Subject: Small tethered inspection ROV for flooded tanks

Hello,

We inspect fire-water, cooling and ballast tanks. Today we drain them or send a diver. We want a small tethered inspection ROV that one person can carry to the hatch, lower in and steer from outside while watching live video. We would take about 30 a year.

The smallest hatches are 125 mm round. The vehicle must pass through with everything fitted, and be no longer than 420 mm, including the stiff part of its cable entry, so that we can turn it below the hatch. It should weigh under 2 kg. With its cable and whatever stores the cable, the load should stay under 4 kg.

It works in water up to 25 m deep, on at least 25 m of cable, sealed to IP68. The water is mostly fresh, sometimes sea water, and still. If power fails, the vehicle must rise slowly by itself in either. It must drive ahead and astern, turn, and change depth under its own power. It needs its own light, and a camera that can look at least 40 degrees up and down. It must not catch its own cable in a propeller.

People will pull it free by the cable, so allow for 100 N there. Allow also for a 50 N knock across a lamp.

We already have the surface unit. It gives isolated 56 V DC at up to 2.6 A (145 W), has a stop button that cuts the power, speaks RS-485 and takes balanced analogue video. It ends in an 8-pole M16 plug.

Our own workshop should be able to open the electronics with hand tools and change a thruster.

We can pay about 6,000 euros for each set, without the surface unit. How it is made, and by whom, is up to you.

Regards,
Tank inspection team

# The design

**What the hatch, the depth and the handling ask**

At 25 m the water presses with 2.5 bar on every dry part. The 100 N pull is about six times the vehicle's weight of 17 N, so it sizes the cable entry and the joints behind it. The 50 N knock sizes the lamp mounts. The vehicle must also weigh almost exactly what it displaces, so every gram of metal needs foam or air to carry it.

**A dry pod inside a flooded hull**

One pressure hull with a thruster tunnel across it would need a curved, sealed joint at each mouth. I put the electronics in a plain tube and let water fill the fairing round it. Only round joints then need O-rings.

The pod is 90 mm PVC pressure pipe, 112 mm long. The shells add 10 mm, so the hull is 100 mm across. With the band clamps' worms underneath, it needs a circle of about 110 mm. The next pipe, 110 mm, would make that about 130 mm and miss the hatch.

The front cap is acetal with a 9 mm web. At 2.5 bar, 1.26 × 0.25 × 38² / 9² gives 5.6 MPa away from its holes. The rear bulkhead is aluminium, because the tray that cools converter and motor controllers is screwed to it and the PVC wall carries little heat away.

**Changing depth with one tunnel**

Two stern thrusters, 46 mm apart, drive and turn the vehicle. For depth I compare three layouts:

- A vertical tunnel through the middle lifts it level. In an 84 mm pod, a 44 mm tunnel leaves 20 mm each side, and the two main boards are 52 mm wide.
- Tunnels fore and aft also lift it level. A second bay of 50.5 mm makes the vehicle 426 mm long, over the limit.
- One tunnel near the nose tips the vehicle, and the stern pair drives it up or down that slope.

I take the third. The weight lies about 8 mm below the buoyancy, so the righting moment is at most 16.7 N × 8 mm, or 0.13 N m. The tunnel gives an estimated 1.5 N, about 76 mm ahead of the centre of gravity, or 0.11 N m. That holds a slope of 55 to 60 degrees.

An aluminium spine carries the tunnel thruster between nose and pod. It is 22 mm wide across a 44 mm bore and costs thrust. Two aluminium conduits beside it tie nose and pod together and carry the leads of camera, servo and lamps.

**Thrusters that stay dry**

All three thrusters share one design: a frameless brushless motor in an aluminium can, driving directly. The motor is rated at 0.02 N m with a 0.03 N m peak. At rated torque I expect 2.5 N ahead and 1.6 N astern from each stern propeller.

At 25 m, water pushes the 3.98 mm shaft inward with 0.25 × 12.4 = 3.1 N. With some 3 N of thrust, the front bearing takes about 6 N. It is bonded to shaft and gland nose, and the rear one floats. Two lip seals of a 5 bar type, greased between, run on a hard-chromed land.

The stern propellers breathe through side windows and a gill under each. Their front faces slope at 40 degrees to the axis, so going astern the jet leaves forward. A guard covers both outlets, and a stiff boot holds the tether until 40 mm behind them.

**Camera and lamps**

Tilting the camera alone keeps the dome still and sealed. Camera and cradle weigh about 20 g. Even 10 mm off the pivot they need only 0.002 N m, against the servo's rated 0.15 N m. Horn and crank have equal 11 mm arms, so torque and angle pass unchanged. The range is 45 degrees each way.

The lamps stand ahead of the nose on 5 mm stainless tubes. A 50 N knock at a lamp's front edge acts 54 mm from the ring that holds it: 2.7 N m on 12 mm³, or 225 MPa. Annealed 316 is only sure to about 205 MPa, so the tube must be ordered cold-drawn, with a proof stress surely above 225 MPa. The model names only plain 316 as yet.

**Steel low, foam high**

A 2 mm stainless keel lies in the belly. Closed-cell foam sits as high as there is room, most of it round the heavy stern. The vehicle weighs 1,706 g and displaces 1,720 cm³ in fresh water, so it is 14 g light. Sea water lifts it by some 43 g more. Three extra trim weights, each about 14 g in water, take that back. They screw on from outside.

**Power and signals down 5 mm of cable**

The 30 m tether has one power pair and two signal pairs. The power pair's 3.2 ohm drops 8 V at 2.6 A, so the converter sees 48 V and makes 12 V for the motors. The tether ends in resin in a gland on the bulkhead, with its aramid fibre fanned out. Motor leads are potted at both ends, so a flooded can does not flood the pod.

Motors, converter, controllers, camera, servo, dome, bearings and seals are bought.

**Making thirty a year for the price**

Two moulds for the shells, at perhaps 15,000 euros each, would add 1,000 euros to every set in the first year. Shells, ducts, guard and propellers are therefore sintered from nylon powder, which needs no tools and allows the curved inlets. Closures, cans and glands are round, so they are turned. Camera bracket and tray are cut and bent sheet. Foam, and the winder's HDPE, are routed flat.

The winder is two plates on two crossed webs. The vehicle lies in cradles on top, and each plate has a hand slot.

Merely resting there, the vehicle would slide out when the winder is tipped, and could fall on someone. A nylon strap with hook-and-loop ends, 25 mm wide, 1 mm thick and 660 mm long, therefore goes round vehicle and coil. The way round is about 600 mm, which leaves 60 mm to overlap. Pulled tight with 60 N, its two sides press the vehicle into the cradles with 120 N. At a friction of 0.2 that holds 24 N, against the vehicle's 17 N. For launching, the strap is opened and wound twice round the coil alone, as the model shows it, and comes off when the tether is paid out.

**Building and opening it**

Each thruster is built and potted on the bench. The front, with dome, camera and tunnel thruster, is closed as one unit. The stern is built on the bulkhead, then the tray goes in and the tube slides over it. The front's leads are plugged in while it stands 70 mm off its seat. Four radial screws hold the pod, and a vacuum drawn through the vent port tests it before the shells go on.

For service, two bands free the shells and two radial screws free the front. Each motor has a plug, and its contacts come out of the housing so that the lead can pass the wall.

**Check against the brief**

- 125 mm hatch: met, about 110 mm over the band worms.
- Length 420 mm: met, 375.5 mm from lamps to boot tip.
- Vehicle under 2 kg: met by calculation, 1.71 kg. Complete load under 4 kg: met by calculation, about 3.2 kg.
- 25 m and IP68: to be tested under pressure.
- 25 m of cable: met, 30 m.
- Rising without power: to be tested. The fresh-water margin is only 14 g, and 25 m of tether, a little heavier than water, takes about half of it. If it does not rise, one of the two fitted trim weights must come off, which adds about 14 g.
- Ahead, astern, turning and depth: to be tested. It cannot rise level, and astern thrust is weaker.
- Own light: met, two 1 W LED lamps.
- Camera 40 degrees: met, 45 degrees.
- Cable clear of propellers: missed in part. Guard and boot protect the stern outlets, but the side inlets and the tunnel have no guard, so slack cable must be kept away from them, and fingers too while power is on. Before the design is released, guards must close side inlets and tunnel mouths to both. They cost thrust, so the slope that the tunnel can hold has to be measured with them fitted. Their bars and gaps have to be worked out first, and so has the room over the tunnel: its propeller's blades turn within 2 mm of the hull's outside, and the shaft's end stands 1 mm out of it.
- 100 N pull: to be tested. The pod's screws press on the PVC with 8.8 MPa (50 N on 3 × 1.9 mm).
- 50 N on a lamp: to be tested. The tube holds on paper only once cold-drawn stock is specified. The pressure on its acetal seat has to be worked out, and that seat and its grip against turning need a trial.
- Surface unit: not shown at full load. With all three motors at their limit the converter takes about 124 W, which draws 2.6 A through the tether, all that the unit gives. A warm tether or a less efficient converter draws more, so both must be measured and the controllers' 3 A limit lowered until there is a reserve. Its plug goes into an 8-pole M16 socket on the winder, and the two signal pairs carry RS-485 and the live video.
- Workshop service: met, with hand tools.
- Price: not costed, so the 6,000 euros are not shown. Powder printing, stock pipe and one thruster design serve it, but bought parts, printing, turning and assembly must be priced before release.

Two more weak spots remain. Cans, glands, penetrators, vent plug, spine and stern posts are plain aluminium, so their life in sea water needs a test. If it is too short, they must be anodised like the bulkhead.  The strap keeps the vehicle from sliding by friction alone, with only 7 N in hand, so its grip must be tried wet, with the winder on end, before any set is delivered. Until then the winder must be carried level. The model still lacks the guards for side inlets and tunnel mouths.

design.py (build123d, millimetres) builds the pieces and their assembly, and ends with product, the parts list, where each made piece names the folder of its shop programs. Its other words: bodies: what moves as one, the first standing still; joins: how the copies of a body hold; joints: a tree, each at 0 in the pose drawn; loose: taken away before the rest moves; loops: pins that close a linkage; cables: drawn only; order: each copy with the way it comes from, and how far; show: about six seconds of the product at work; yearly: how many are made in a year; spec: the ratings, loads, sizes and flows of such a product; drives: what moves each axis; balances: it walks, flies, swims or balances. Part 1 of 3:

FILE: design.py
"""Small tethered inspection ROV on its tether winder."""
import functools
import math

from build123d import *


# Stations run aft from the shells' front edge. Pieces on the hull axis have Z aft, X to starboard and Y up.
AXIS_HEIGHT = 232
EDGE = 0.3
LEAD_IN = 0.5
PLAY = 0.06
GLUE_PLAY = 0.02  # miniature bearings are bonded: a press fit would take up their own play
CLEARANCE = {2: 2.4, 3: 3.4, 4: 4.5}
PITCH = {2: 0.4, 3: 0.5, 4: 0.7}

# Shells, bands and keel
HULL_D = 100
HULL_LENGTH = 263
SHELL_WALL = 3.5
SHELL_BORE = HULL_D - 2 * SHELL_WALL
TAIL_RADIUS = 2.5
RIB = 2.5
SEAM = 0.5  # stays open, so that the bands draw the ribs onto the pod
SEAM_CORNER = 2
LAP = (1.6, 2.5)  # width and height of the lip along the seam
PRINT_PLAY = 0.4
TUNNEL_AT = 28.5
TUNNEL_D = 44
TUNNEL_LIP = 0.6
TUNNEL_ENDS = (23, -28)
WINDOW = (214, 245)
WINDOW_HALF = 17
WINDOW_LIP = 3  # radius of the aft edge
INLET_RAKE = 40  # of the front faces of window and gill to the axis
GILL_FRONT = (46, 198)  # a point of its ramp: from the middle plane, and station
GILL_ROOF = -19.5  # under each window
GILL_FLOOR = [(14, -41), (36.5, -33), (42, -38)]  # it rises to a blunt lip, so that the jet astern leaves level
BAND_AT = (67.5, 185)
BAND_WIDTH = 9  # DIN 3017, the nearest catalogue band
BAND_THICK = 0.6
BAND_SEAT_D = 99.4
WORM_HOUSING = (16, 9, 13)  # length, depth and width
AIR_WAY = (28, 44)  # along the crown to the tail: its width in the ribs, and its floor in floats and tail plate
STATIC_PORT_AT = 196

# Ballast lies in the belly and foam as high as there is room, most of it round the heavy stern
KEEL = (54, 190)
KEEL_THICK = 2
KEEL_ANGLE = 60
KEEL_BED = KEEL_ANGLE + 12
TRIM_THICK = 3
TRIM_WIDTH = 14
TRIM_ANGLE = 56
TRIM_SINK = 6.8
TRIM_SEATS = [82.5 + 14.5 * k for k in range(7)]
TRIM_FITTED = [TRIM_SEATS[k] for k in (0, 3)]  # for fresh water
FLOAT_D = SHELL_BORE - 0.2
BOW_FLOAT = (25, 25)  # station and thickness
BOW_FLOAT_SPAN = (8, 36)  # bottom and top; air passes over it
MOTOR_FLOAT = (173, 35)  # station and thickness; it lies between a rib and the gland float
MOTOR_FLOAT_BASE = -14
MOTOR_POCKET_D = 32.6  # passes thruster and penetrator
GLAND_FLOAT = (sum(MOTOR_FLOAT), 17.5)  # station and thickness; it lies against the twin duct
GLAND_FLOAT_CUT = (27, 19.5, 4.5)  # side, top and corner radius of the room for a window's ramp
UPPER_FLOAT = (226, 28)  # station and thickness
FLOAT_BASE = 24.5
FLOAT_WIDTH = 75

# Dome, ring and nose housing
DOME_D = 75
DOME_WALL = 3
DOME_CENTRE = -27.5
DOME_FLANGE_D = 79.6
DOME_SEAT = -19
DOME_SEAL = (74, 2)
RING_D = 99.2
RING_FRONT = -25.5
RING_FRONT_D = 79
RING_CREASE = -16.5
RING_SCREW_PCD = 90
RING_SCREW_SEAT = -15
RING_COUNTERBORE = 6
NOSE_D = 95.8
NOSE_SHOULDER = -11
NOSE_BORE = 69
NOSE_FLOOR = -5
NOSE_BACK = 3.5
NOSE_BACK_D = 86
LEAD_SLOT = (28, 3, 30.5)  # diameter, width and centre radius of the way for the lamp leads

# Lamps
STALK_D = 5
STALK_BORE = 2
STALK_RADIUS = 44
STALK_HOLE_D = STALK_D + 0.05
# A head-on bump of 900 N passes from the stalk's shoulder into its thrust plate, which bears on 65 mm2 of the nose outside the seal's seat, at 14 MPa
THRUST_PLATE = (15, 6.6, 3)  # length, width and thickness; its pocket in the ring clocks the lamp
THRUST_PLATE_BORE = 4.1
STALK_SEAT_D = THRUST_PLATE_BORE + 0.05  # knurled
STALK_ANGLES = (203, -23)
STALK_TIP_D = 4  # at both ends
STALK_TIP = -8
STALK_SPIGOT = 4.5
STALK_SEAL = (4, 1)
STALK_SEAL_SEAT = (5.6, 1.4)
CONTACT_HOLE = (STALK_TIP_D + 0.1, -3.5)  # diameter and floor
CONTACT_SOCKET_D = CONTACT_HOLE[0] + 0.1
CONTACT_AT = -6.5  # where the plug's sprung pin meets its socket as the ring goes home
CONTACT_TRAVEL = 1  # left to that pin before the plug's body meets the socket
CONTACT_SHANK = (1.8, 4)  # diameter and length, bonded in the stalk
LAMP_CORE = (0.7, 0.9)  # diameter and pitch of the two leads
STALK_POTTING = 12
LAMP_D = 17
LAMP_FRONT = -73
LAMP_BACK = -62
LAMP_OFFSET = 5.5
LAMP_BOSS = (5.8, 1)  # the lip that is TIG welded to the stalk all round
LAMP_SOCKET = (STALK_TIP_D + 0.05, 6.2)  # diameter and depth
LED_BORE = 10.5
LED_FLOOR = -66
BEZEL = (15, LED_BORE, 1.5)
BEZEL_FIT = (BEZEL[0] + 0.05, 0.2)  # diameter and lead-in of the knurled press fit
GLASS = (12, 2)
GLASS_PLAY = 0.2  # the bezel is pressed onto its step, never onto the glass
GLASS_SEAL = (GLASS[0], 1)  # round the glass's rim

# Camera tilt: horn, link and crank form a parallelogram
TILT_AT = -38.5
TILT_POSE = 15
TILT_RANGE = 45
SERVO_AT = (-17, -7.5)  # its case lies under the sweep of the camera's leads
ARM = 11
ARM_LEAD = 5  # crank and horn lean forward when the camera is level
CHEEK_GAP = 29
CHEEK_RADIUS = 6.5
BRACKET_THICK = 1.5
BRACKET_BASE = (22, -29, 26)  # width, bottom and top
BRACKET_SCREWS = [(-7, 22.5), (7, 22.5), (7.5, -22.5)]
BRACKET_THREAD = 5.2
SERVO_CASE = (7.5, 20, 19)
SERVO_SHAFT_OFFSET = 6.25
SERVO_TOP = 1.6
SERVO_HOLE_PITCH = 24.5
SERVO_HOLE_D = 2.2
SERVO_TAB = 1.2
SERVO_SPLINE = (3.9, -6)  # diameter and inner end
HORN_THICK = 2.4
TILT_BEARING = (3, 9, 2.5, 10.2, 0.6)  # MF93 with radial play MC5, for a pressed m6 dowel: bore, outside, width, flange (outside the cheek) and its thickness
PIVOT_D = 3
PIVOT_HOLES = (PIVOT_D - 0.02, PIVOT_D + 0.02)  # in cradle and crank
CAMERA_SIZE = 26
CAMERA_HOLE_PITCH = 22
CAMERA_HOLE_D = 2.2
CRADLE_THICK = 5
CRADLE_BORE = 17
CRADLE_HALF = CHEEK_GAP / 2 - 1.1
PIVOT_START = 8.6
CRANK_FACES = (16.8, 20.6)
CRANK_HUB_D = 8
LINK_WIDTH = 6.4
LINK_THICK = 1.6
LINK_EYE = 3.1
LINK_SCREW = (2, HORN_THICK)  # lengths of shoulder and thread
LINK_LENGTH = math.hypot(SERVO_AT[0] - TILT_AT, SERVO_AT[1])

# Chassis: two conduits, each with a nut in the nose and one in the pod, draw nose and front cap onto the spine
POD_FRONT = 54
CONDUIT_Y = 25
CONDUIT_D = 12
CONDUIT_BORE = 7  # passes the 1 mm plugs of camera, servo and lamps, 5.8 over their corners
CONDUIT_SEAT = 5.5
CONDUIT_LEAD_IN = (0.6, 30)  # width and angle, for the O-ring
CONDUIT_SEAL = (9.5, 1.5)
CONDUIT_ENDS = (NOSE_BACK - CONDUIT_SEAT, POD_FRONT + CONDUIT_SEAT)
CONDUIT_STUD = (10, 7)  # M10 x 1 and its length
CONDUIT_HOLE_D = CONDUIT_STUD[0] + 0.2
CONDUIT_NUT = (12, 3)
SPINE_Z = 15
SPINE_WIDTH = 22
SPINE_CHAMFER = 3.5
SPINE_BORE = 13.6
MOUNT_THICK = 5
DOWEL_Y = 4.5
DOWEL_SEAT = 4.5
DOWEL_HOLES = (2.98, 3.1)  # pressed into the spine, free in nose and cap

# Electronics pod: each closure is held by two screws through the tube, on the wet side of its two greased O-rings
POD_D = 90
POD_BORE = 84
POD_SEAL_BORE = 85
POD_MOUTH = (86.2, 6.5)  # diameter and depth; the O-rings pass the screw holes untouched
POD_BACK = 170
POD_SCREW_AT = 3.5  # from the tube's end
POD_SCREW_THREAD = 7
PRY_NOTCH = (8, 1.5)
CAP_FLANGE = 2
CAP_SPIGOT = 17.5
FRONT_RECESS_D = 76
BULKHEAD_RECESS_D = 78
FRONT_WEB = 9
BULKHEAD_WEB = 8
BULKHEAD_POCKET = (30.5, 110, 14, 5)  # centre radius, angle, width and depth; it takes weight from the top of the stern
POD_SEAL = (81, 2)
POD_GROOVE = (81.8, 2.7)
POD_GROOVE_AT = (9, 13)  # from the flange
BLIND_THREAD = 4.8
PORT_D = 8  # M8 x 1
PORT_HOLE_D = PORT_D + 0.2
PORT_SEAL = (8, 1.5)
PORT_SEAT = (11.8, 1.15)
PORT_HEX = 14
PENETRATOR_D = 10  # M10 x 1
PENETRATOR_HOLE_D = PENETRATOR_D + 0.2
PENETRATOR_SEAL = (10, 1.5)
PENETRATOR_SEAT = (13.8, PORT_SEAT[1])
PENETRATOR_HEAD = (16, 3)
PENETRATOR_SHANK = 16
PENETRATOR_CUP = (6.5, 16)
PENETRATOR_JACKET = 8  # the lead's length in the resin before its cores part
PENETRATOR_FLATS = (8, 2.5)  # at the dry end, where it is held while its nut is tightened
TETHER_STEM = (14, 4.5)  # shank and bore of the tether gland
TETHER_GLAND = (24, 9, 22)  # head, potting cup and its depth
TETHER_JACKET = 12  # its length in the resin
TETHER_CORE_D = 1.2  # of a power core or a signal pair
PLUG = (4, 7)  # head and shank
PLUG_RELIEF = (6.7, 1.6)
TUNNEL_PORT_Z = -13
TETHER_PORT = (0, -24.5)
SENSOR_PORT = (-18, -24)
VENT_PORT = (18, -24)
SENSOR = (5, 10, 5)  # head, shank and barb
HOSE = (3, 5, 10)  # bore, outside and bend radius
HOSE_END = -45.5
PROBE_AT = (-9, -34)
POSTS = [(0, 18), (-8, -37), (8, -37)]
POST_HEX = 6
POST_HOLE_D = 7  # in the motor float
POST_LENGTH = 80
POST_STUD = (4, 6)  # in the bulkhead and in the post
POST_THREAD = 8

# Tray and boards, X aft and Y to starboard
TRAY_THICK = 1.5
TRAY_TOP = -3
TRAY_FRONT = 68
TRAY_WIDTH = 66
TRAY_FOOT = -16.5
TRAY_SCREWS = [(-29.5, -12.5), (29.5, -12.5)]
STANDOFF = (4.2, 16)
BOARD_THICK = 1.6
UPPER_DECK = TRAY_TOP - TRAY_THICK + STANDOFF[1]
LOWER_DECK = TRAY_TOP - STANDOFF[1]
CONTROL_BOARD = (71, 119, -26, 26)
CONTROL_HOLES = [(x, y) for x in (84, 115) for y in (-22.5, 22.5)]
POWER_BOARD = (96, 152, -26, 26)
POWER_HOLES = [(x, y) for x in (100, 148) for y in (-22, 22)]
LINK_BOARD = (70, 95, -27, 10)
LINK_HOLES = [(74, -22), (91, 6)]
BRICK_AT = (115, 0)
BRICK = (33, 23, 12.7)  # DOSA sixteenth brick
BRICK_ROW, BRICK_PITCH = 13.97, 3.81  # DOSA
# Seen from above, the pins run anticlockwise: Vin+, on/off, Vin-, then Vout-, sense-, trim, sense+, Vout+. Place and diameter
BRICK_PINS = {**{1 + k: (-BRICK_ROW, 2 * BRICK_PITCH * (1 - k), 1) for k in range(3)},
              **{4 + k: (BRICK_ROW, BRICK_PITCH * (k - 2), 1.5 if k in (0, 4) else 1) for k in range(5)}}
PIN_PLAY = 0.3
GAP_PAD = 2.5  # squeezed to 1.8 between brick and tray
PAD_THICK = 0.5
MOTOR_PLUG = (21, 10, 7)
MOTOR_PLUG_AT = [(84.5, 16), (133.5, -27.5), (133.5, 27.5)]  # the tunnel's hangs in the open under the tray's front edge
ESC = (24, 12, 5)
ESC_AT = [(126, y) for y in (0, -12.5, 12.5)]
SOCKETS = {**{name: (75.5, y) for name, y in (("camera", -19), ("link", -8), ("servo", 2), ("port lamp", 10), ("starboard lamp", 18))},
           **{name: (114.5, y) for name, y in (("port signal", -14), ("depth", -6.5), ("tunnel signal", 1), ("starboard signal", 14))},
           **{name: (145.5, y) for name, y in (("port power", -11), ("tunnel power", 0), ("starboard power", 11))},
           "leak": (100, -22), "logic in": (100, 22), "logic out": (110, 21), "tether power": (128, -26), "tether signal": (85, -27), "ribbon": (70, -6)}
POWER_SLOT = (12, 31)  # over the motor controllers' sockets
GROMMET_AT = (107, 17.5)  # for the tunnel motor's phases
GROMMET = (4.5, 6.5, 9, 1.5)  # bore, hole, flange and its thickness

# Thrusters: Z along the shaft toward the propeller, from the mounting face
BOSS_D = 13.5
BOSS_TOP = 8
SEAL_BOSS = (11, 9.5)
GLAND_D = 28
GLAND_FLANGE = -6
GLAND_SPIGOT = (25, -11)  # diameter and end
GLAND_END = -15.5
GLAND_RECESS = (14, -7.5)
MOUNT_THREAD = 3.7
MOUNT_PCD = 18
MOUNT_ANGLE = -30
CAN_SEAL = (21, 1.5)
CAN_SEAL_BORE = 24
CAN_SCREW_AT = -9  # on the wet side of the seal
CAN_SCREW_THREAD = 3.2
CAN_SCREW_SINK = 4.5
CAN_D = 25.5
CAN_FLOOR = -36
CAN_END = -42.5
STATOR = (22, 12, -33.5, -17.5)  # outside, bore and ends
ROTOR_D = 11.4
BEARING = (4, 9, 4)  # 684
BEARING_AT = -2.5  # of the front one
BEARING_SEAT = BEARING[1] + GLUE_PLAY
JOURNAL_D = BEARING[0] - GLUE_PLAY
CHROME = 0.01  # on the seals' land; the bearing seats are masked
SEAL_LAND_D = JOURNAL_D - 2 * CHROME  # plated, it still slips through the front bearing
BEARING_RELIEF = 7
BEARING_ROOM = 1  # behind the rear bearing, which floats
LIP_SEAL = (4, 9, 3)
LIP_SEAL_AT = 3  # two in a row, with grease between
CABLE_D = 3.5
CORE_D = 1.1
CORE_HOLE_D = CORE_D + 0.1
CORE_PCD = 3  # three holes in each cup's floor hold the cores apart, centre the lead and dam the resin
CABLE_OFFSET = 8
CABLE_ANGLE = 240
CABLE_BOSS = (7.5, CAN_END - 4)  # diameter and end
CABLE_CUP = (5.5, 9.5)
CABLE_JACKET = 5  # the lead's length in the resin before its cores part
LEAD_TIE = (2.5, 1, -39.5)  # width, thickness and middle
SHAFT_D = 5
PROP_SEAT_D = 3
SHAFT_THREAD_AT = 28.5
SHAFT_END = 36
M3_RELIEF = (2.3, 1.1)
CENTRE_HOLE = 1.4
SHAFT_FLAT = (0.3, 3)
DOG = (7.5, 10.5, 15)  # diameter and ends
DOG_TONGUE = (2, 1.5)
HUB_D = 7.5
HUB_TOP = 30
BLADE_THICK = (2.8, 1.1)  # along the shaft, at root and tip
BLADE_SWEEP = 88
TUNNEL_PROP = (40, 48)  # diameter and pitch
STERN_PROP = (38, 38)
TUNNEL_PROP_POSE = 24
STERN_AT = 226
STERN_Y = 23
STERN_CABLE_ANGLE = 45  # inboard and up
DUCT_D = 41
DUCT_WALL = 2
DUCT_BELL = 4  # radius of the inlet's lip
CHAMBER = (44, 37)  # diameter of the room ahead of each duct, and its outer side from the middle plane
MOUNT_CONE_D = 23  # at its top
BLEED = (4, 33.5)  # diameter and circle of the holes that draw cooling water along each can
TAIL_PLATE = (255, 257.5)
GUARD_END = 262.5
GUARD_BAR = (1.2, 4)  # thickness and depth
GUARD_RINGS = (10.2, 26)  # middle diameters; no opening is wider than 7
GUARD_SPOKES = 5
TAIL_BOSS_D = 9.5
TAIL_SCREW_SEAT = 259.5
TAIL_COUNTERBORE = 6.2
TETHER_GUIDE_D = 17
TETHER_SLOT = 5.6  # the tether is laid through it into its guide, and the guard shuts it in
BOOT = (10, 6.6, 45)  # root and tip diameter, and length
BOOT_FLANGE = (13, 2.5)
BOOT_SEAT = (13.4, 2.2)  # the guard squeezes the flange into it

# Winder and tether
TETHER_D = 5
PLATE_THICK = 10
PLATE_WIDTH = 176
PLATE_HEIGHT = 190
PLATE_ARCH = 139
PLATE_CORNER = 12
PLATE_EDGE = 1
CRADLE_HORNS = (76, 196)  # width and height; they reach well past the tunnel's mouth
PLATE_AT = (37, 248)  # inner faces
HAND_SLOT = (84, 22, 154)  # length, width and height
NOTCH = [(88, 169), (69, 150), (96, 150)]
NOTCH_RADIUS = 3.2
WINDER_HEIGHT = 91
WINDER_SCREW_RADII = (54, 74)
WINDER_SINK = 9
WEB_THREAD = 12
WEB_RADIUS = 84
WEB_WAIST = 34
WEB_TIP = 8
WEB_TAPER = 24
CLAMP = (8, 22, 7)
CLAMP_AT = [(x, -17) for x in (45, 58)]  # on the web, inside the coil
CLAMP_GAP = 4.2
CLAMP_PITCH = 15
CLAMP_PILOT = 2.2
SOCKET_AT = (0, 61)
SOCKET_D = 16
SOCKET_HOLE_D = SOCKET_D + 0.5
COIL_START = 60
COIL_TURNS = [47, 49, 50, 51, 51, 49, 48, 48.5, 48, 50.5, 48, 47.5, 47, 48, 47.5, 47, 48, 47.5, 48, 48.5, 48, 48.5, 48.5,
              45, 45.5, 46, 46.5, 47, 47, 47, 49.5, 50, 46]  # centre radius of each outer turn
STRAP = (25, 1)  # width and thickness
STRAP_TURNS = (102.04, 1.1)  # bore and pitch of its two turns on the coil
STRAP_AT = 155

TOP = (Align.CENTER, Align.CENTER, Align.MAX)
BOTTOM = (Align.CENTER, Align.CENTER, Align.MIN)


def polar(radius, angle):
    return radius * math.cos(math.radians(angle)), radius * math.sin(math.radians(angle))


def half_section(*corners):
    """The sketch of a round piece, from (diameter, z) or (diameter, z, chamfer) corners."""
    points = [Vector(c[0] / 2, c[1]) for c in corners]
    outline = []
    for k, (corner, point) in enumerate(zip(corners, points)):
        sides = (points[k - 1], points[(k + 1) % len(points)])
        outline += [point + (side - point).normalized() * corner[2] for side in sides] if len(corner) > 2 else [point]
    with BuildSketch(Plane.XZ) as sketch:
        with BuildLine():
            Polyline(*outline, close=True)
        make_face()
    return sketch.sketch


def discs(d, places, z=0):
    """A sketch of equal circles at height z."""
    with BuildSketch(Plane.XY.offset(z)) as sketch:
        with Locations(*places):
            Circle(d / 2)
    return sketch.sketch


def hexagon(across_flats, z=0):
    with BuildSketch(Plane.XY.offset(z)) as sketch:
        RegularPolygon(across_flats / 2, 6, major_radius=False)
    return sketch.sketch


def sector(inner_d, outer_d, angle, z):
    """A sketch of a ring's sector, centred on -Y."""
    with BuildSketch(Plane.XY.offset(z)) as sketch:
        Circle(outer_d / 2)
        Circle(inner_d / 2, mode=Mode.SUBTRACT)
        Polygon((0, 0), polar(outer_d, -90 - angle / 2), polar(outer_d, -90 + angle / 2), align=None, mode=Mode.INTERSECT)
    return sketch.sketch


def conduit_seat(y, face, way):
    """The sketch of a conduit's stepped hole at that place; way is 1 if the seat is sunk aft of the face."""
    width, angle = CONDUIT_LEAD_IN
    corners = [(0, 0), (CONDUIT_D + 2 * width, 0), (CONDUIT_D, width / math.tan(math.radians(angle))), (CONDUIT_D, CONDUIT_SEAT), (CONDUIT_HOLE_D, CONDUIT_SEAT),
               (CONDUIT_HOLE_D, FRONT_WEB), (0, FRONT_WEB)]
    return Pos(y, 0, 0) * half_section(*[(d, face + way * depth) for d, depth in corners])


def seal_groove(seal, bore):
    """Root diameter and width of a radial O-ring groove with 20 % squeeze."""
    return bore - 1.6 * seal[1], round(1.35 * seal[1], 1)


RING_SCREWS = [polar(RING_SCREW_PCD / 2, 45 + 90 * k) for k in range(4)]
STALKS = [polar(STALK_RADIUS, a) for a in STALK_ANGLES]
CONDUITS = [(-CONDUIT_Y, 0), (CONDUIT_Y, 0)]
DOWELS = [(side * DOWEL_Y, SPINE_Z + MOUNT_THICK / 2) for side in (-1, 1)]
MOUNT_SCREWS = [polar(MOUNT_PCD / 2, MOUNT_ANGLE + a) for a in (0, 180)]
CAN_SCREWS = [Rot(0, 0, MOUNT_ANGLE + a) * Plane.YZ.offset(GLAND_D / 2).location * Pos(0, CAN_SCREW_AT, 0) for a in (90, 270)]  # Z outward from the can's wall
TRIM_SCREW = Plane.XZ.offset(BAND_SEAT_D / 2 + TRIM_THICK).location  # Z downward from a weight's underside
CABLE_AT = polar(CABLE_OFFSET, CABLE_ANGLE)
LEAD_RUN = polar((CAN_D + CABLE_D) / 2, CABLE_ANGLE - 180)  # the tunnel's lead lies up the far side of its can
TUNNEL_PORT = (LEAD_RUN[1], TUNNEL_PORT_Z)
TETHER_CORES = [polar(TETHER_CORE_D + 0.05, 45 + 90 * k) for k in range(4)]
LEAD_CORES = [polar(CORE_PCD / 2, 90 + 120 * k) for k in range(3)]
CAN_CORES = [polar(CORE_PCD / 2, CABLE_ANGLE + 60 + 120 * k) for k in range(3)]
THRUST_PLATES = [Pos(*p, NOSE_SHOULDER - THRUST_PLATE[2]) * Rot(0, 0, a + 90) for p, a in zip(STALKS, STALK_ANGLES)]
DUCTS = [(-STERN_Y, 0), (STERN_Y, 0)]
STERN_MOUNTS = [Pos(*p, STERN_AT) * Rot(0, 0, a - CABLE_ANGLE) for p, a in zip(DUCTS, (STERN_CABLE_ANGLE, 180 - STERN_CABLE_ANGLE))]
STERN_PORTS = [tuple((mount * Pos(*CABLE_AT)).position)[:2] for mount in STERN_MOUNTS]
CAMERA_HOLES = [(i * CAMERA_HOLE_PITCH / 2, j * CAMERA_HOLE_PITCH / 2) for i in (-1, 1) for j in (-1, 1)]
WINDER_SCREWS = [(polar(r, a)[0], WINDER_HEIGHT + polar(r, a)[1]) for a in range(45, 360, 90) for r in WINDER_SCREW_RADII]
FRONT_INSIDE = POD_FRONT + FRONT_WEB
BULKHEAD_INSIDE = POD_BACK - BULKHEAD_WEB
TUBE_ENDS = (POD_FRONT + CAP_FLANGE, POD_BACK - CAP_FLANGE)
POD_SCREW_STATIONS = (TUBE_ENDS[0] + POD_SCREW_AT, TUBE_ENDS[1] - POD_SCREW_AT)
POD_SCREWS = [Pos(0, 0, z) * Rot(0, side * 90, 0) * Pos(0, 0, POD_D / 2) for z in POD_SCREW_STATIONS for side in (-1, 1)]  # Z outward from the tube's wall
FRONT_GROOVES = [TUBE_ENDS[0] + g for g in POD_GROOVE_AT]
REAR_GROOVES = [TUBE_ENDS[1] - g - POD_GROOVE[1] for g in POD_GROOVE_AT]
CONDUIT_GROOVE = seal_groove(CONDUIT_SEAL, CONDUIT_D)
CONDUIT_GROOVES = (CONDUIT_ENDS[0] + 1.5, CONDUIT_ENDS[1] - 1.5 - CONDUIT_GROOVE[1])
CAN_GROOVE = seal_groove(CAN_SEAL, CAN_SEAL_BORE)
CAN_GROOVE_AT = GLAND_END + 1
CAN_BOTTOM = CAN_FLOOR - BEARING[2] - BEARING_ROOM
SEAL_LAND_AT = (BEARING_AT + BEARING[2] + LIP_SEAL_AT) / 2
GLASS_SEAT = LAMP_FRONT + BEZEL[2] + GLASS_PLAY + GLASS[1]
CHAMBER_FRONT = STERN_AT + DUCT_WALL
LAMP_NECK = LAMP_BACK + LAMP_BOSS[1]
DOME_SEAL_DEPTH = 0.78 * DOME_SEAL[1]
SERVO_MIDDLE = SERVO_AT[1] - SERVO_SHAFT_OFFSET
SERVO_SCREWS = [(SERVO_AT[0], SERVO_MIDDLE + side * SERVO_HOLE_PITCH / 2) for side in (-1, 1)]
CHEEK_OUT = CHEEK_GAP / 2 + BRACKET_THICK
WEB_LENGTH = PLATE_AT[1] - PLATE_AT[0]
CLAMP_HOLES = [(x, y + side * CLAMP_PITCH / 2) for x, y in CLAMP_AT for side in (-1, 1)]
WEB_HOLES = [(end * WEB_LENGTH / 2, side * r, 0) for end in (-1, 1) for side in (-1, 1) for r in WINDER_SCREW_RADII]


# ---------------------------------------------------------------- shells

def window_section(wall=0):
    """A sketch across the starboard window, grown by that wall."""
    with BuildSketch() as sketch:
        with Locations((STERN_Y, 0)):
            Rectangle(HULL_D / 2, 2 * (WINDOW_HALF + wall), align=(Align.MIN, Align.CENTER))
    return sketch.sketch


def gill_section(wall=0):
    """The same across the gill under it."""
    with BuildSketch() as sketch:
        Polygon((GILL_FLOOR[0][0], GILL_ROOF), *GILL_FLOOR, (HULL_D / 2 + 5, GILL_FLOOR[-1][1]), (HULL_D / 2 + 5, GILL_ROOF), align=None)
        if wall:
            offset(amount=wall, kind=Kind.INTERSECTION)
    return sketch.sketch


def inlet_section(wall=0):
    """The same across both, with the room that they feed."""
    radius, side, inner = CHAMBER[0] / 2 + wall, CHAMBER[1] + wall, GILL_FLOOR[0][0] - wall
    with BuildSketch() as sketch:
        with Locations((STERN_Y, 0)):
            Circle(radius)
        Polygon((inner, 0), (inner, -radius), (side, -radius), (side, radius), (STERN_Y, radius), align=None)
        add([window_section(wall), gill_section(wall)])
    return sketch.sketch


@functools.cache
def inlets(wall=0):
    """The water's way from window and gill to each duct, grown by that wall. Their front faces are ramps, which send the jet forward when going astern."""
    front, slope, lead = CHAMBER_FRONT - wall, math.tan(math.radians(INLET_RAKE)), wall / math.sin(math.radians(INLET_RAKE))
    start, side = GILL_FRONT[1] - 10, HULL_D
    with BuildPart() as window:
        extrude(Pos(0, 0, start) * window_section(wall), front - start)
        cone = [(HULL_D - 2 * slope * (z + lead - WINDOW[0]), z) for z in (start, front)]
        revolve(half_section((0, start), *cone, (0, front)), Axis.Z, mode=Mode.SUBTRACT)
        Cylinder(HULL_D / 2 + 5, front, align=BOTTOM, mode=Mode.INTERSECT)
    with BuildPart() as gill:
        extrude(Pos(0, 0, start) * gill_section(wall), front - start)
        with BuildSketch(Plane.XZ):
            Polygon((0, start), *[(GILL_FRONT[0] - slope * (z + lead - GILL_FRONT[1]), z) for z in (start, front)], (0, front), align=None)
        extrude(amount=side, both=True, mode=Mode.SUBTRACT)
    with BuildPart() as part:
        extrude(Pos(0, 0, front) * inlet_section(wall), WINDOW[1] + wall - front)
        add([window.part, gill.part])
        mirror(about=Plane.YZ)
    return part.part


def inlet_lips(centre, radius, lip):
    """What rounds the inlets' aft faces into a cylinder of that radius about that centre: a bore, or the hull if lip is negative."""
    with BuildPart() as part:
        with BuildSketch(Plane.XZ):
            with Locations((centre + radius, WINDOW[1])):
                Rectangle(2 * abs(lip), abs(lip), align=(Align.CENTER, Align.MIN))
            with Locations((centre + radius + lip, WINDOW[1] + abs(lip))):
                Circle(abs(lip), mode=Mode.SUBTRACT)
        revolve(axis=Axis((centre, 0, 0), (0, 0, 1)))
        extrude(inlet_section(), HULL_LENGTH, mode=Mode.INTERSECT)
        mirror(about=Plane.YZ)
    return part.part


@functools.cache
def fairing():
    """Both shells as one, before they are parted."""
    with BuildPart() as part:
        Cylinder(HULL_D / 2, HULL_LENGTH, align=BOTTOM)
        fillet(part.edges().sort_by(Axis.Z)[-1], TAIL_RADIUS)
        chamfer(part.edges().sort_by(Axis.Z)[0], SEAM)
        grip, stop = POD_D, POD_D - 6
        ribs = [(stop, POD_FRONT - PRINT_PLAY - RIB, POD_FRONT - PRINT_PLAY), (stop, POD_BACK + PRINT_PLAY, POD_BACK + PRINT_PLAY + RIB),
                *[(grip, z - RIB, z + RIB) for z in (BAND_AT[0], (POD_FRONT + POD_BACK) / 2, TUBE_ENDS[1] - 12)]]
        bore = [(0, 0), (NOSE_BACK_D + PRINT_PLAY, 0), (NOSE_BACK_D + PRINT_PLAY, NOSE_BACK), (SHELL_BORE, NOSE_BACK)]
        for d, start, end in sorted(ribs, key=lambda rib: rib[1]):
            bore += [(SHELL_BORE, start), (d, start), (d, end), (SHELL_BORE, end)]
        revolve(half_section(*bore, (SHELL_BORE, HULL_LENGTH), (0, HULL_LENGTH)), Axis.Z, mode=Mode.SUBTRACT)
        with BuildSketch(Plane.XY.offset(NOSE_BACK)):  # air way along the crown and through the ribs
            Circle(SHELL_BORE / 2 + PRINT_PLAY)
            Rectangle(AIR_WAY[0], HULL_D, align=(Align.CENTER, Align.MIN), mode=Mode.INTERSECT)
        extrude(amount=HULL_LENGTH, mode=Mode.SUBTRACT)
        with Locations(*POD_SCREWS):  # room for their heads
            Box(7, 7, 4.6, mode=Mode.SUBTRACT)
        # Tunnel walls and saddles for the conduits
        with BuildPart() as inside:
            for end in TUNNEL_ENDS:
                with BuildSketch(Plane.XZ.offset(-end)):
                    with Locations((0, TUNNEL_AT)):
                        Circle(TUNNEL_D / 2 + RIB)
                extrude(amount=-math.copysign(HULL_D / 2, end))
            with Locations(*[(side * (CONDUIT_Y + 12), -8, TUNNEL_AT) for side in (-1, 1)]):
                Box(28, 14, 2 * RIB)
            extrude(discs(CONDUIT_D + PRINT_PLAY, CONDUITS), POD_FRONT, mode=Mode.SUBTRACT)
            Cylinder(SHELL_BORE / 2 + 1, HULL_LENGTH, align=BOTTOM, mode=Mode.INTERSECT)
        with Locations((0, 0, TUNNEL_AT)):
            Cylinder(TUNNEL_D / 2, 2 * HULL_D, rotation=(90, 0, 0), mode=Mode.SUBTRACT)
        fillet(part.edges(Select.LAST).filter_by(lambda edge: all(math.hypot(p.X, p.Y) > HULL_D / 2 - 0.1 for p in edge.positions([0, 0.3, 0.7]))), TUNNEL_LIP)
        # Along the seam the edges are broken, and the front corners rounded
        with BuildSketch():
            with GridLocations(HULL_D, 0, 2, 1):
                RegularPolygon(1.5 * SEAM, 4)
        extrude(amount=HULL_LENGTH, mode=Mode.SUBTRACT)
        with BuildSketch(Plane.YZ):
            Rectangle(SEAM + 2 * SEAM_CORNER, 2 * SEAM_CORNER)
            with Locations(*[(side * (SEAM / 2 + SEAM_CORNER), SEAM_CORNER) for side in (-1, 1)]):
                Circle(SEAM_CORNER, mode=Mode.SUBTRACT)
        extrude(amount=HULL_D, both=True, mode=Mode.SUBTRACT)
        add(inlets(), mode=Mode.SUBTRACT)
        add(inlet_lips(0, HULL_D / 2, -WINDOW_LIP), mode=Mode.SUBTRACT)
        for z in BAND_AT:
            start, end = z - BAND_WIDTH / 2 - PRINT_PLAY, z + BAND_WIDTH / 2 + PRINT_PLAY
            revolve(half_section((BAND_SEAT_D, start), (HULL_D + 2, start), (HULL_D + 2, end), (BAND_SEAT_D, end)), Axis.Z, mode=Mode.SUBTRACT)
    return part.part


LAP_SPAN = (POD_SCREW_STATIONS[0] + 4.5, POD_SCREW_STATIONS[1] - 4.5)


def make_upper_shell():
    with BuildPart() as part:
        add(fairing())
        split(bisect_by=Plane.XZ.offset(-SEAM / 2), keep=Keep.BOTTOM)
        with Locations((0, 0, LAP_SPAN[0] - PRINT_PLAY)):  # rebate for the lower shell's lip
            Box(SHELL_BORE + 2 * LAP[0], 2 * (LAP[1] + PRINT_PLAY), LAP_SPAN[1] - LAP_SPAN[0] + 2 * PRINT_PLAY, align=BOTTOM, mode=Mode.SUBTRACT)
    return part.part


def make_lower_shell():
    with BuildPart() as part:
        add(fairing())
        split(bisect_by=Plane.XZ.offset(SEAM / 2), keep=Keep.TOP)
        with Locations(*[(side * (SHELL_BORE / 2 + LAP[0] / 2 - PRINT_PLAY), 0, LAP_SPAN[0]) for side in (-1, 1)]):
            Box(LAP[0], 2 * LAP[1], LAP_SPAN[1] - LAP_SPAN[0], align=BOTTOM)
        # Bed for the keel
        extrude(sector(POD_D + PRINT_PLAY, SHELL_BORE + 2, KEEL_BED, KEEL[0] - RIB), KEEL[1] - KEEL[0] + 2 * RIB)
        with BuildSketch(Plane.XY.offset(KEEL[0] - PRINT_PLAY)):
            with Locations((0, -HULL_D / 2)):
                Rectangle(2 * polar(BAND_SEAT_D / 2, KEEL_ANGLE / 2)[1] + 2 * PRINT_PLAY, HULL_D / 2)
            Circle(BAND_SEAT_D / 2 - KEEL_THICK, mode=Mode.SUBTRACT)
        extrude(amount=KEEL[1] - KEEL[0] + 2 * PRINT_PLAY, mode=Mode.SUBTRACT)
        # Drains, which also clear the tips of the trim screws, and the depth sensor's static port
        with BuildSketch(Plane.XZ.offset(HULL_D / 2)):
            with Locations(*[(0, z) for z in TRIM_SEATS]):
                Circle(CLEARANCE[4] / 2)
            with Locations((SENSOR_PORT[0], STATIC_PORT_AT)):
                Circle((HOSE[1] + PRINT_PLAY) / 2)
        extrude(amount=-HULL_D / 4, mode=Mode.SUBTRACT)
    return part.part


def make_keel():
    with BuildPart() as part:
        extrude(sector(BAND_SEAT_D - 2 * KEEL_THICK, BAND_SEAT_D, KEEL_ANGLE, KEEL[0]), KEEL[1] - KEEL[0])
        with Locations(*[Pos(0, 0, z) * TRIM_SCREW for z in TRIM_SEATS]):
            Hole(1.5, TRIM_THICK + 2 * KEEL_THICK)
    return part.part


def make_trim_weight():  # screwed under the keel from outside
    with BuildPart() as part:
        extrude(sector(BAND_SEAT_D, BAND_SEAT_D + 2 * TRIM_THICK, TRIM_ANGLE, -TRIM_WIDTH / 2), TRIM_WIDTH)
        with Locations(TRIM_SCREW):
            CounterSinkHole(CLEARANCE[3] / 2, TRIM_SINK / 2, 2 * TRIM_THICK, counter_sink_angle=90)
    return part.part


def make_band():
    length, depth, width = WORM_HOUSING
    worm = Plane.YZ.offset(length / 2).location * Pos(-(BAND_SEAT_D + depth) / 2 - BAND_THICK, 0, 0)
    with BuildPart() as part:
        with Locations((0, -BAND_SEAT_D / 2 + 1, 0)):  # housing and head of the worm
            Box(length, 4, width, align=(Align.CENTER, Align.MAX, Align.CENTER))
        with Locations(worm):
            Cylinder(depth / 2, length, align=TOP)
        extrude(worm * hexagon(7), 5)
        Cylinder(BAND_SEAT_D / 2 + BAND_THICK, BAND_WIDTH)
        Hole(BAND_SEAT_D / 2)
    return part.part


def crown_segment(bottom, top):
    """A sketch of the shell's bore between two heights."""
    with BuildSketch() as sketch:
        Circle(FLOAT_D / 2)
        with Locations((0, (bottom + top) / 2)):
            Rectangle(HULL_D, top - bottom, mode=Mode.INTERSECT)
    return sketch.sketch


def make_bow_float():  # beside the tunnel
    with BuildPart() as part:
        with BuildSketch():
            add(crown_segment(*BOW_FLOAT_SPAN))
            Rectangle(TUNNEL_D + 2 * RIB + 1, HULL_D, mode=Mode.SUBTRACT)
            Rectangle(HULL_D, HULL_D, align=(Align.MAX, Align.CENTER), mode=Mode.SUBTRACT)
        extrude(amount=BOW_FLOAT[1])
    return part.part


def round_the_motors():
    """A sketch of the floats that are threaded on the upper post; water reaches the motors all round."""
    with BuildSketch() as sketch:
        add(crown_segment(MOTOR_FLOAT_BASE, AIR_WAY[1]))
        with Locations(*DUCTS):
            Circle(MOTOR_POCKET_D / 2, mode=Mode.SUBTRACT)
        with Locations(POSTS[0]):
            Circle(POST_HOLE_D / 2, mode=Mode.SUBTRACT)
    return sketch.sketch


def make_motor_float():
    with BuildPart() as part:
        extrude(round_the_motors(), MOTOR_FLOAT[1])
    return part.part


def make_gland_float():
    side, top, radius = GLAND_FLOAT_CUT
    with BuildPart() as part:
        with BuildSketch():
            add(round_the_motors())
            with Locations(*[(way * (side + HULL_D / 2), top - HULL_D / 2) for way in (-1, 1)]):
                RectangleRounded(HULL_D, HULL_D, radius, mode=Mode.SUBTRACT)
        extrude(amount=GLAND_FLOAT[1])
    return part.part


def make_upper_float():  # over the ducts
    with BuildPart() as part:
        with BuildSketch():
            add(crown_segment(FLOAT_BASE, AIR_WAY[1]))
            Rectangle(FLOAT_WIDTH, HULL_D, mode=Mode.INTERSECT)
        extrude(amount=UPPER_FLOAT[1])
    return part.part


# ---------------------------------------------------------------- nose

def dome_outline(wall):
    """Half section of all that lies inside the dome's inner (wall = 0) or outer face."""
    radius, flange = DOME_D / 2 - DOME_WALL + wall, DOME_SEAT - wall
    with BuildSketch(Plane.XZ) as sketch:
        with BuildLine():
            RadiusArc((0, DOME_CENTRE - radius), (radius, DOME_CENTRE), -radius)
            Polyline((radius, DOME_CENTRE), (radius, flange), (HULL_D, flange), (HULL_D, DOME_SEAT + 10), (0, DOME_SEAT + 10), (0, DOME_CENTRE - radius))
        make_face()
    return sketch.sketch


def make_dome():
    with BuildPart() as part:
        revolve(dome_outline(DOME_WALL), Axis.Z)
        revolve(dome_outline(0), Axis.Z, mode=Mode.SUBTRACT)
        Cylinder(DOME_FLANGE_D / 2, 2 * HULL_D, mode=Mode.INTERSECT)
    return part.part


def make_dome_ring():
    lip, pocket, skirt, back = DOME_D + 0.8, DOME_FLANGE_D + 0.2, NOSE_D + 0.2, -EDGE
    with BuildPart() as part:
        revolve(half_section((lip, RING_FRONT, EDGE), (RING_FRONT_D, RING_FRONT), (RING_D, RING_CREASE), (RING_D, back, EDGE), (skirt, back, LEAD_IN),
                             (skirt, NOSE_SHOULDER), (pocket, NOSE_SHOULDER, EDGE), (pocket, DOME_SEAT - DOME_WALL), (lip, DOME_SEAT - DOME_WALL, EDGE)), Axis.Z)
        extrude(discs(RING_COUNTERBORE, RING_SCREWS, RING_FRONT), RING_SCREW_SEAT - RING_FRONT, mode=Mode.SUBTRACT)
        extrude(discs(CLEARANCE[3], RING_SCREWS, RING_FRONT), NOSE_SHOULDER - RING_FRONT, mode=Mode.SUBTRACT)
        extrude(discs(STALK_HOLE_D, STALKS, RING_FRONT), NOSE_SHOULDER - RING_FRONT, mode=Mode.SUBTRACT)
        with BuildSketch(*THRUST_PLATES):
            SlotOverall(THRUST_PLATE[0] + PLAY, THRUST_PLATE[1] + PLAY)
        extrude(amount=THRUST_PLATE[2], mode=Mode.SUBTRACT)
    return part.part


def make_nose_housing():
    rebate = DOME_SEAT + DOME_SEAL_DEPTH
    with BuildPart() as part:
        revolve(half_section((0, NOSE_FLOOR), (NOSE_BORE, NOSE_FLOOR), (NOSE_BORE, DOME_SEAT, EDGE), (DOME_SEAL[0], DOME_SEAT, EDGE), (DOME_SEAL[0], rebate),
                             (DOME_FLANGE_D, rebate, EDGE), (DOME_FLANGE_D, NOSE_SHOULDER), (NOSE_D, NOSE_SHOULDER, EDGE), (NOSE_D, 0, EDGE),
                             (NOSE_BACK_D, 0), (NOSE_BACK_D, NOSE_BACK, LEAD_IN), (0, NOSE_BACK)), Axis.Z)
        extrude(discs(3, RING_SCREWS, NOSE_SHOULDER), -NOSE_SHOULDER, mode=Mode.SUBTRACT)
        extrude(discs(STALK_SEAL_SEAT[0], STALKS, NOSE_SHOULDER), STALK_SEAL_SEAT[1], mode=Mode.SUBTRACT)
        extrude(discs(CONTACT_HOLE[0], STALKS, NOSE_SHOULDER), CONTACT_HOLE[1] - NOSE_SHOULDER, mode=Mode.SUBTRACT)
        extrude(discs(LEAD_SLOT[0], [polar(LEAD_SLOT[2], a) for a in STALK_ANGLES], NOSE_FLOOR), -LEAD_SLOT[1], mode=Mode.SUBTRACT)
        extrude(discs(2, BRACKET_SCREWS, NOSE_FLOOR), BRACKET_THREAD, mode=Mode.SUBTRACT)
        for y, _ in CONDUITS:
            revolve(conduit_seat(y, NOSE_BACK, -1), Axis((y, 0, 0), (0, 0, 1)), mode=Mode.SUBTRACT)
        extrude(discs(DOWEL_HOLES[1], DOWELS, NOSE_BACK), -DOWEL_SEAT, mode=Mode.SUBTRACT)
    return part.part


def make_lamp_stalk():
    start, shoulder = LAMP_NECK - STALK_SPIGOT, NOSE_SHOULDER - THRUST_PLATE[2]
    with BuildPart() as part:
        revolve(half_section((STALK_BORE, start), (STALK_TIP_D, start, EDGE), (STALK_TIP_D, LAMP_NECK), (STALK_D, LAMP_NECK), (STALK_D, shoulder), (STALK_SEAT_D, shoulder),
                             (STALK_SEAT_D, NOSE_SHOULDER - LEAD_IN), (STALK_TIP_D, NOSE_SHOULDER), (STALK_TIP_D, STALK_TIP, 0.4), (STALK_BORE, STALK_TIP)), Axis.Z)
    return part.part


def make_thrust_plate():  # pressed onto the stalk behind the ring, and shut in by the nose
    with BuildPart() as part:
        with BuildSketch():
            SlotOverall(*THRUST_PLATE[:2])
        extrude(amount=THRUST_PLATE[2])
        Hole(THRUST_PLATE_BORE / 2)
    return part.part


def make_stalk_potting():
    d, pitch = LAMP_CORE
    with BuildPart() as part:
        Cylinder(STALK_BORE / 2, STALK_POTTING, align=TOP)
        with GridLocations(0, pitch, 1, 2):
            Hole(d / 2)
    return part.part

def make_lamp_plug():
    with BuildPart() as part:
        extrude(discs(CONTACT_SHANK[0], [(0, 0)], STALK_TIP - CONTACT_SHANK[1]), CONTACT_AT - STALK_TIP + CONTACT_SHANK[1])
        extrude(discs(3, [(0, 0)], STALK_TIP), CONTACT_AT - CONTACT_TRAVEL - STALK_TIP)
    return part.part


def make_lamp_socket():  # pressed down to the floor of its hole
    d, floor = CONTACT_SOCKET_D, CONTACT_HOLE[1]
    with BuildPart() as part:
        revolve(half_section((0, CONTACT_AT), (3, CONTACT_AT), (3, NOSE_FLOOR - 0.5), (d, NOSE_FLOOR - 0.5), (d, floor, 0.2), (0, floor)), Axis.Z)
    return part.part


def make_lamp_head():
    step, seat = LAMP_FRONT + BEZEL[2], GLASS[0] + 1.6 * GLASS_SEAL[1]
    with BuildPart() as part:
        revolve(half_section((0, LED_FLOOR), (LED_BORE, LED_FLOOR), (LED_BORE, GLASS_SEAT), (seat, GLASS_SEAT), (seat, step, EDGE), (BEZEL[0], step),
                             (BEZEL[0], LAMP_FRONT, 0.2), (LAMP_D, LAMP_FRONT, EDGE), (LAMP_D, LAMP_BACK), (0, LAMP_BACK)), Axis.Z)
        extrude(discs(LAMP_BOSS[0], [(LAMP_OFFSET, 0)], LAMP_BACK), LAMP_BOSS[1])
        extrude(discs(LAMP_SOCKET[0], [(LAMP_OFFSET, 0)], LAMP_NECK), -LAMP_SOCKET[1], mode=Mode.SUBTRACT)  # opens into the LED's room
    return part.part


def make_lamp_bezel():
    (outside, lead_in), back = BEZEL_FIT, LAMP_FRONT + BEZEL[2]
    with BuildPart() as part:
        revolve(half_section((BEZEL[1], LAMP_FRONT, LEAD_IN), (outside, LAMP_FRONT), (outside, back, lead_in), (BEZEL[1], back)), Axis.Z)
    return part.part


def make_lamp_window():
    with BuildPart() as part:
        extrude(discs(GLASS[0], [(0, 0)], GLASS_SEAT), -GLASS[1])
    return part.part


def make_led():
    with BuildPart() as part:
        extrude(discs(LED_BORE - 0.5, [(0, 0)], LED_FLOOR), -1)
        extrude(discs(4, [(LAMP_OFFSET, 0)], LED_FLOOR), -1, mode=Mode.SUBTRACT)
        with Locations((0, 0, LED_FLOOR - 1)):
            Box(3.5, 3.5, 0.7, align=TOP)
            Cylinder(1.4, 2, align=TOP)
    return part.part


# ---------------------------------------------------------------- camera tilt

def cheek_outline(with_servo):
    """One cheek in the X-Z plane, from the end of its bend forward."""
    root, low = NOSE_FLOOR - 2 * BRACKET_THICK, BRACKET_BASE[1] if with_servo else -CHEEK_RADIUS
    with BuildSketch(Plane.XZ) as sketch:
        with Locations((TILT_AT, 0)):
            Circle(CHEEK_RADIUS)
            Rectangle(root - TILT_AT, 2 * CHEEK_RADIUS, align=(Align.MIN, Align.CENTER))
        if with_servo:
            front = SERVO_AT[0] - SERVO_CASE[0] / 2 - 3
            Polygon((root, 0), (front, 0), (front, low + 4), (front + 4, low), (root, low), align=None)
            with Locations((SERVO_AT[0], SERVO_MIDDLE)):
                Rectangle(SERVO_CASE[0] + 0.4, SERVO_CASE[1] + 0.4, mode=Mode.SUBTRACT)
            with Locations(*SERVO_SCREWS):
                Circle(SERVO_HOLE_D / 2, mode=Mode.SUBTRACT)
        with Locations((TILT_AT, 0)):
            Circle((TILT_BEARING[1] + GLUE_PLAY) / 2, mode=Mode.SUBTRACT)
    return sketch.sketch


def make_camera_bracket():
    """X aft, Y to starboard."""
    t, (width, bottom, top) = BRACKET_THICK, BRACKET_BASE
    with BuildPart() as part:
        with BuildSketch(Plane.YZ.offset(NOSE_FLOOR)):
            with Locations((0, (bottom + top) / 2)):
                Rectangle(width, top - bottom)
            with Locations(*BRACKET_SCREWS):
                Circle(CLEARANCE[2] / 2, mode=Mode.SUBTRACT)
        extrude(amount=-t)
        for side, low in ((-1, bottom), (1, -CHEEK_RADIUS)):
            with BuildSketch(Plane.XY.offset(low)):
                with Locations((NOSE_FLOOR - 2 * t, side * (CHEEK_OUT - 2 * t))):
                    Circle(2 * t)
                    Circle(t, mode=Mode.SUBTRACT)
                    Rectangle(2 * t, 2 * t, align=(Align.MIN, Align.MIN if side > 0 else Align.MAX), mode=Mode.INTERSECT)
                with Locations((NOSE_FLOOR - t / 2, side * (width / 2 + CHEEK_OUT - 2 * t) / 2)):
                    Rectangle(t, CHEEK_OUT - 2 * t - width / 2)
            extrude(amount=CHEEK_RADIUS - low)
            extrude(Pos(0, side * CHEEK_GAP / 2, 0) * cheek_outline(side < 0), t, dir=(0, side, 0))
    return part.part


def make_camera_cradle():
    """X along the pivots, Z the way the camera looks."""
    with BuildPart() as part:
        with BuildSketch():
            RectangleRounded(2 * CRADLE_HALF, 2 * CRADLE_HALF, 2)
            Circle(CRADLE_BORE / 2, mode=Mode.SUBTRACT)
            with Locations(*CAMERA_HOLES):
                Circle(CAMERA_HOLE_D / 2, mode=Mode.SUBTRACT)
        extrude(amount=CRADLE_THICK / 2, both=True)
        Cylinder(PIVOT_HOLES[0] / 2, 2 * CRADLE_HALF, rotation=(0, 90, 0), mode=Mode.SUBTRACT)
    return part.part


CAMERA_BOARD = -CRADLE_THICK / 2 - 1
CAMERA_PLUG = (3.5, 10.5, CAMERA_BOARD - 6.2)


def make_camera():
    with BuildPart() as part:
        with BuildSketch(Plane.XY.offset(CAMERA_BOARD)):
            RectangleRounded(CAMERA_SIZE, CAMERA_SIZE, 1)
        extrude(amount=-1.2)
        extrude(discs(3.6, CAMERA_HOLES, -CRADLE_THICK / 2), -4)
        extrude(discs(2, CAMERA_HOLES, -CRADLE_THICK / 2), -4, mode=Mode.SUBTRACT)
        revolve(half_section((0, CAMERA_BOARD), (CRADLE_BORE - 0.6, CAMERA_BOARD), (CRADLE_BORE - 0.6, 5.5, LEAD_IN), (12, 5.5), (12, 6.5), (14, 6.5),
                             (14, 10.5, LEAD_IN), (10, 10.5), (7, 9.5), (0, 10)), Axis.Z)
        with Locations((0, -2, CAMERA_BOARD - 1.2)):
            Box(9, 9, 1.2, align=TOP)
            with GridLocations(15, 2, 2, 5):
                Box(1.6, 0.8, 0.7, align=TOP)
        with Locations((0, CAMERA_PLUG[1] - 3, CAMERA_BOARD - 1.2)):
            with GridLocations(1.25, 0, 10, 1):
                Box(0.4, 1.6, 0.4, align=TOP)
    return part.part


def make_camera_plug():
    with BuildPart() as part:
        with Locations((0, CAMERA_PLUG[1], CAMERA_BOARD - 1.2)):
            Box(14, 3.6, 4, align=TOP)
        with Locations((0, CAMERA_PLUG[1] + 1.8, CAMERA_BOARD - 1.8)):
            with GridLocations(3.5, 0, 3, 1):
                Box(0.5, 0.8, 3.4, align=TOP, mode=Mode.SUBTRACT)
        with Locations(CAMERA_PLUG):
            Box(5.5, 2.6, 1, align=BOTTOM)
    return part.part


def make_tilt_crank():
    """Z along the pivot, outward; the arm lies along X."""
    thick = CRANK_FACES[1] - CRANK_FACES[0]
    with BuildPart() as part:
        with BuildSketch():
            with Locations((ARM / 2, 0)):
                SlotCenterToCenter(ARM, CRANK_HUB_D)
            Circle(PIVOT_HOLES[1] / 2, mode=Mode.SUBTRACT)
            with Locations((ARM, 0)):
                Circle(1, mode=Mode.SUBTRACT)
        extrude(amount=thick)
        with Locations((0, 0, thick / 2)):
            Cylinder(1, CRANK_HUB_D, rotation=(0, -90, 0), align=BOTTOM, mode=Mode.SUBTRACT)
    return part.part


def make_tilt_link():
    with BuildPart() as part:
        with BuildSketch():
            with Locations((LINK_LENGTH / 2, 0)):
                SlotCenterToCenter(LINK_LENGTH, LINK_WIDTH)
            with Locations((0, 0), (LINK_LENGTH, 0)):
                Circle(LINK_EYE / 2, mode=Mode.SUBTRACT)
        extrude(amount=LINK_THICK)
    return part.part


def make_servo():
    """Z along the shaft from the underside of the tabs; the case lies toward +X."""
    width, length, height = SERVO_CASE
    with BuildPart() as part:
        with Locations((SERVO_SHAFT_OFFSET, 0, SERVO_TOP)):
            Box(length, width, height, align=TOP)
        with BuildSketch():
            with Locations((SERVO_SHAFT_OFFSET, 0)):
                RectangleRounded(SERVO_HOLE_PITCH + 4.5, width, 1)
                with GridLocations(SERVO_HOLE_PITCH, 0, 2, 1):
                    Circle(SERVO_HOLE_D / 2, mode=Mode.SUBTRACT)
        extrude(amount=SERVO_TAB)
        Cylinder(width / 2 - 0.4, SERVO_TOP + 0.3, align=BOTTOM)
        extrude(discs(SERVO_SPLINE[0] + 0.1, [(0, 0)], SERVO_SPLINE[1] - 0.2), 10, mode=Mode.SUBTRACT)
    return part.part


def make_servo_horn():
    top = CRANK_FACES[1] - CHEEK_OUT
    with BuildPart() as part:
        with BuildSketch(Plane.XY.offset(top)):
            Circle(3.5)
            with Locations((ARM / 2, 0)):
                SlotCenterToCenter(ARM, 5)
            with Locations((ARM, 0)):
                Circle(1, mode=Mode.SUBTRACT)
        extrude(amount=-HORN_THICK)
        extrude(discs(SERVO_SPLINE[0], [(0, 0)], top), SERVO_SPLINE[1] - top)
    return part.part


def make_shoulder_screw():
    shoulder, length = LINK_SCREW
    with BuildPart() as part:
        revolve(half_section((0, -length), (2, -length, 0.2), (2, 0), (3, 0), (3, shoulder), (4.5, shoulder), (4.5, shoulder + 1.5, 0.2), (0, shoulder + 1.5)), Axis.Z)
        extrude(hexagon(1.5, shoulder + 1.5), -1.1, mode=Mode.SUBTRACT)
    return part.part


def make_tilt_bearing_outer():
    _, outside, width, flange, lip = TILT_BEARING
    with BuildPart() as part:
        revolve(half_section((5.6, -lip + 0.2), (7.4, -lip + 0.2), (7.4, -lip), (flange, -lip), (flange, 0), (outside, 0), (outside, width - lip),
                             (7.4, width - lip), (7.4, width - lip - 0.2), (5.6, width - lip - 0.2)), Axis.Z)
    return part.part


def make_tilt_bearing_inner():
    bore, _, width, _, lip = TILT_BEARING
    with BuildPart() as part:
        revolve(half_section((bore, -lip), (5.5, -lip), (5.5, width - lip), (bore, width - lip)), Axis.Z)
    return part.part


# ---------------------------------------------------------------- chassis and pod

def make_conduit():
    outside, (root, width), (stud, length), (front, back) = CONDUIT_D - PLAY, CONDUIT_GROOVE, CONDUIT_STUD, CONDUIT_ENDS
    grooves = [corner for z in CONDUIT_GROOVES for corner in ((outside, z), (root, z), (root, z + width), (outside, z + width))]
    with BuildPart() as part:
        revolve(half_section((CONDUIT_BORE, front - length, EDGE), (stud, front - length, 0.6), (stud, front), (outside, front, 0.2), *grooves,
                             (outside, back, 0.2), (stud, back), (stud, back + length, 0.6), (CONDUIT_BORE, back + length, EDGE)), Axis.Z)
    return part.part


SPINE_ENDS = (NOSE_BACK - TUNNEL_AT, POD_FRONT - TUNNEL_AT)


def make_spine():
    """X aft from the tunnel's axis, Z up from the thruster's face."""
    with BuildPart() as part:
        with Locations((sum(SPINE_ENDS) / 2, 0, 0)):
            Box(SPINE_ENDS[1] - SPINE_ENDS[0], SPINE_WIDTH, MOUNT_THICK, align=BOTTOM)
        chamfer(part.edges().filter_by(Axis.X).group_by(Axis.Z)[-1], SPINE_CHAMFER)
        Hole(SPINE_BORE / 2)
        with Locations(*MOUNT_SCREWS):
            Hole(CLEARANCE[2] / 2)
        with Locations(*[(x, y, MOUNT_THICK / 2) for x in SPINE_ENDS for y, _ in DOWELS]):
            Cylinder(DOWEL_HOLES[0] / 2, 2 * DOWEL_SEAT, rotation=(0, 90, 0), mode=Mode.SUBTRACT)
    return part.part


def closure_section(face, way, web, recess):
    """Half section of a pod closure whose outer face is at that station; way is 1 if the pod lies aft of it."""
    at = lambda depth: face + way * depth
    spigot, (root, width), end = POD_SEAL_BORE - 0.1, POD_GROOVE, CAP_FLANGE + CAP_SPIGOT
    land, step = POD_MOUTH[0] - 0.1, CAP_FLANGE + POD_MOUTH[1] - EDGE
    grooves = [(d, at(CAP_FLANGE + g + w)) for g in POD_GROOVE_AT for d, w in ((spigot, 0), (root, 0), (root, width), (spigot, width))]
    return half_section((0, face), (POD_D, face, EDGE), (POD_D, at(CAP_FLANGE)), (land, at(CAP_FLANGE)), (land, at(step)), (spigot, at(step + 1)), *grooves,
                        (spigot, at(end), 0.8), (recess, at(end), LEAD_IN), (recess, at(web)), (0, at(web)))


POD_SCREW_DEPTH = (POD_D - POD_MOUTH[0]) / 2 + POD_SCREW_THREAD


def make_front_cap():
    with BuildPart() as part:
        revolve(closure_section(POD_FRONT, 1, FRONT_WEB, FRONT_RECESS_D), Axis.Z)
        for y, _ in CONDUITS:
            revolve(conduit_seat(y, POD_FRONT, 1), Axis((y, 0, 0), (0, 0, 1)), mode=Mode.SUBTRACT)
        extrude(discs(DOWEL_HOLES[1], DOWELS, POD_FRONT), DOWEL_SEAT, mode=Mode.SUBTRACT)
        extrude(discs(PENETRATOR_HOLE_D, [TUNNEL_PORT], POD_FRONT), FRONT_WEB, mode=Mode.SUBTRACT)
        extrude(discs(PENETRATOR_SEAT[0], [TUNNEL_PORT], POD_FRONT), PENETRATOR_SEAT[1], mode=Mode.SUBTRACT)
        with Locations(*POD_SCREWS[:2]):
            Hole(1.5, POD_SCREW_DEPTH)
    return part.part


TAPPED_PORTS = [SENSOR_PORT, VENT_PORT]


def bulkhead_pocket():
    radius, angle, width, _ = BULKHEAD_POCKET
    with BuildSketch() as sketch:
        with BuildLine(mode=Mode.PRIVATE) as middle:
            CenterArc((0, 0), radius, 90 - angle / 2, angle)
        SlotArc(middle.wire(), width)
    return sketch.sketch
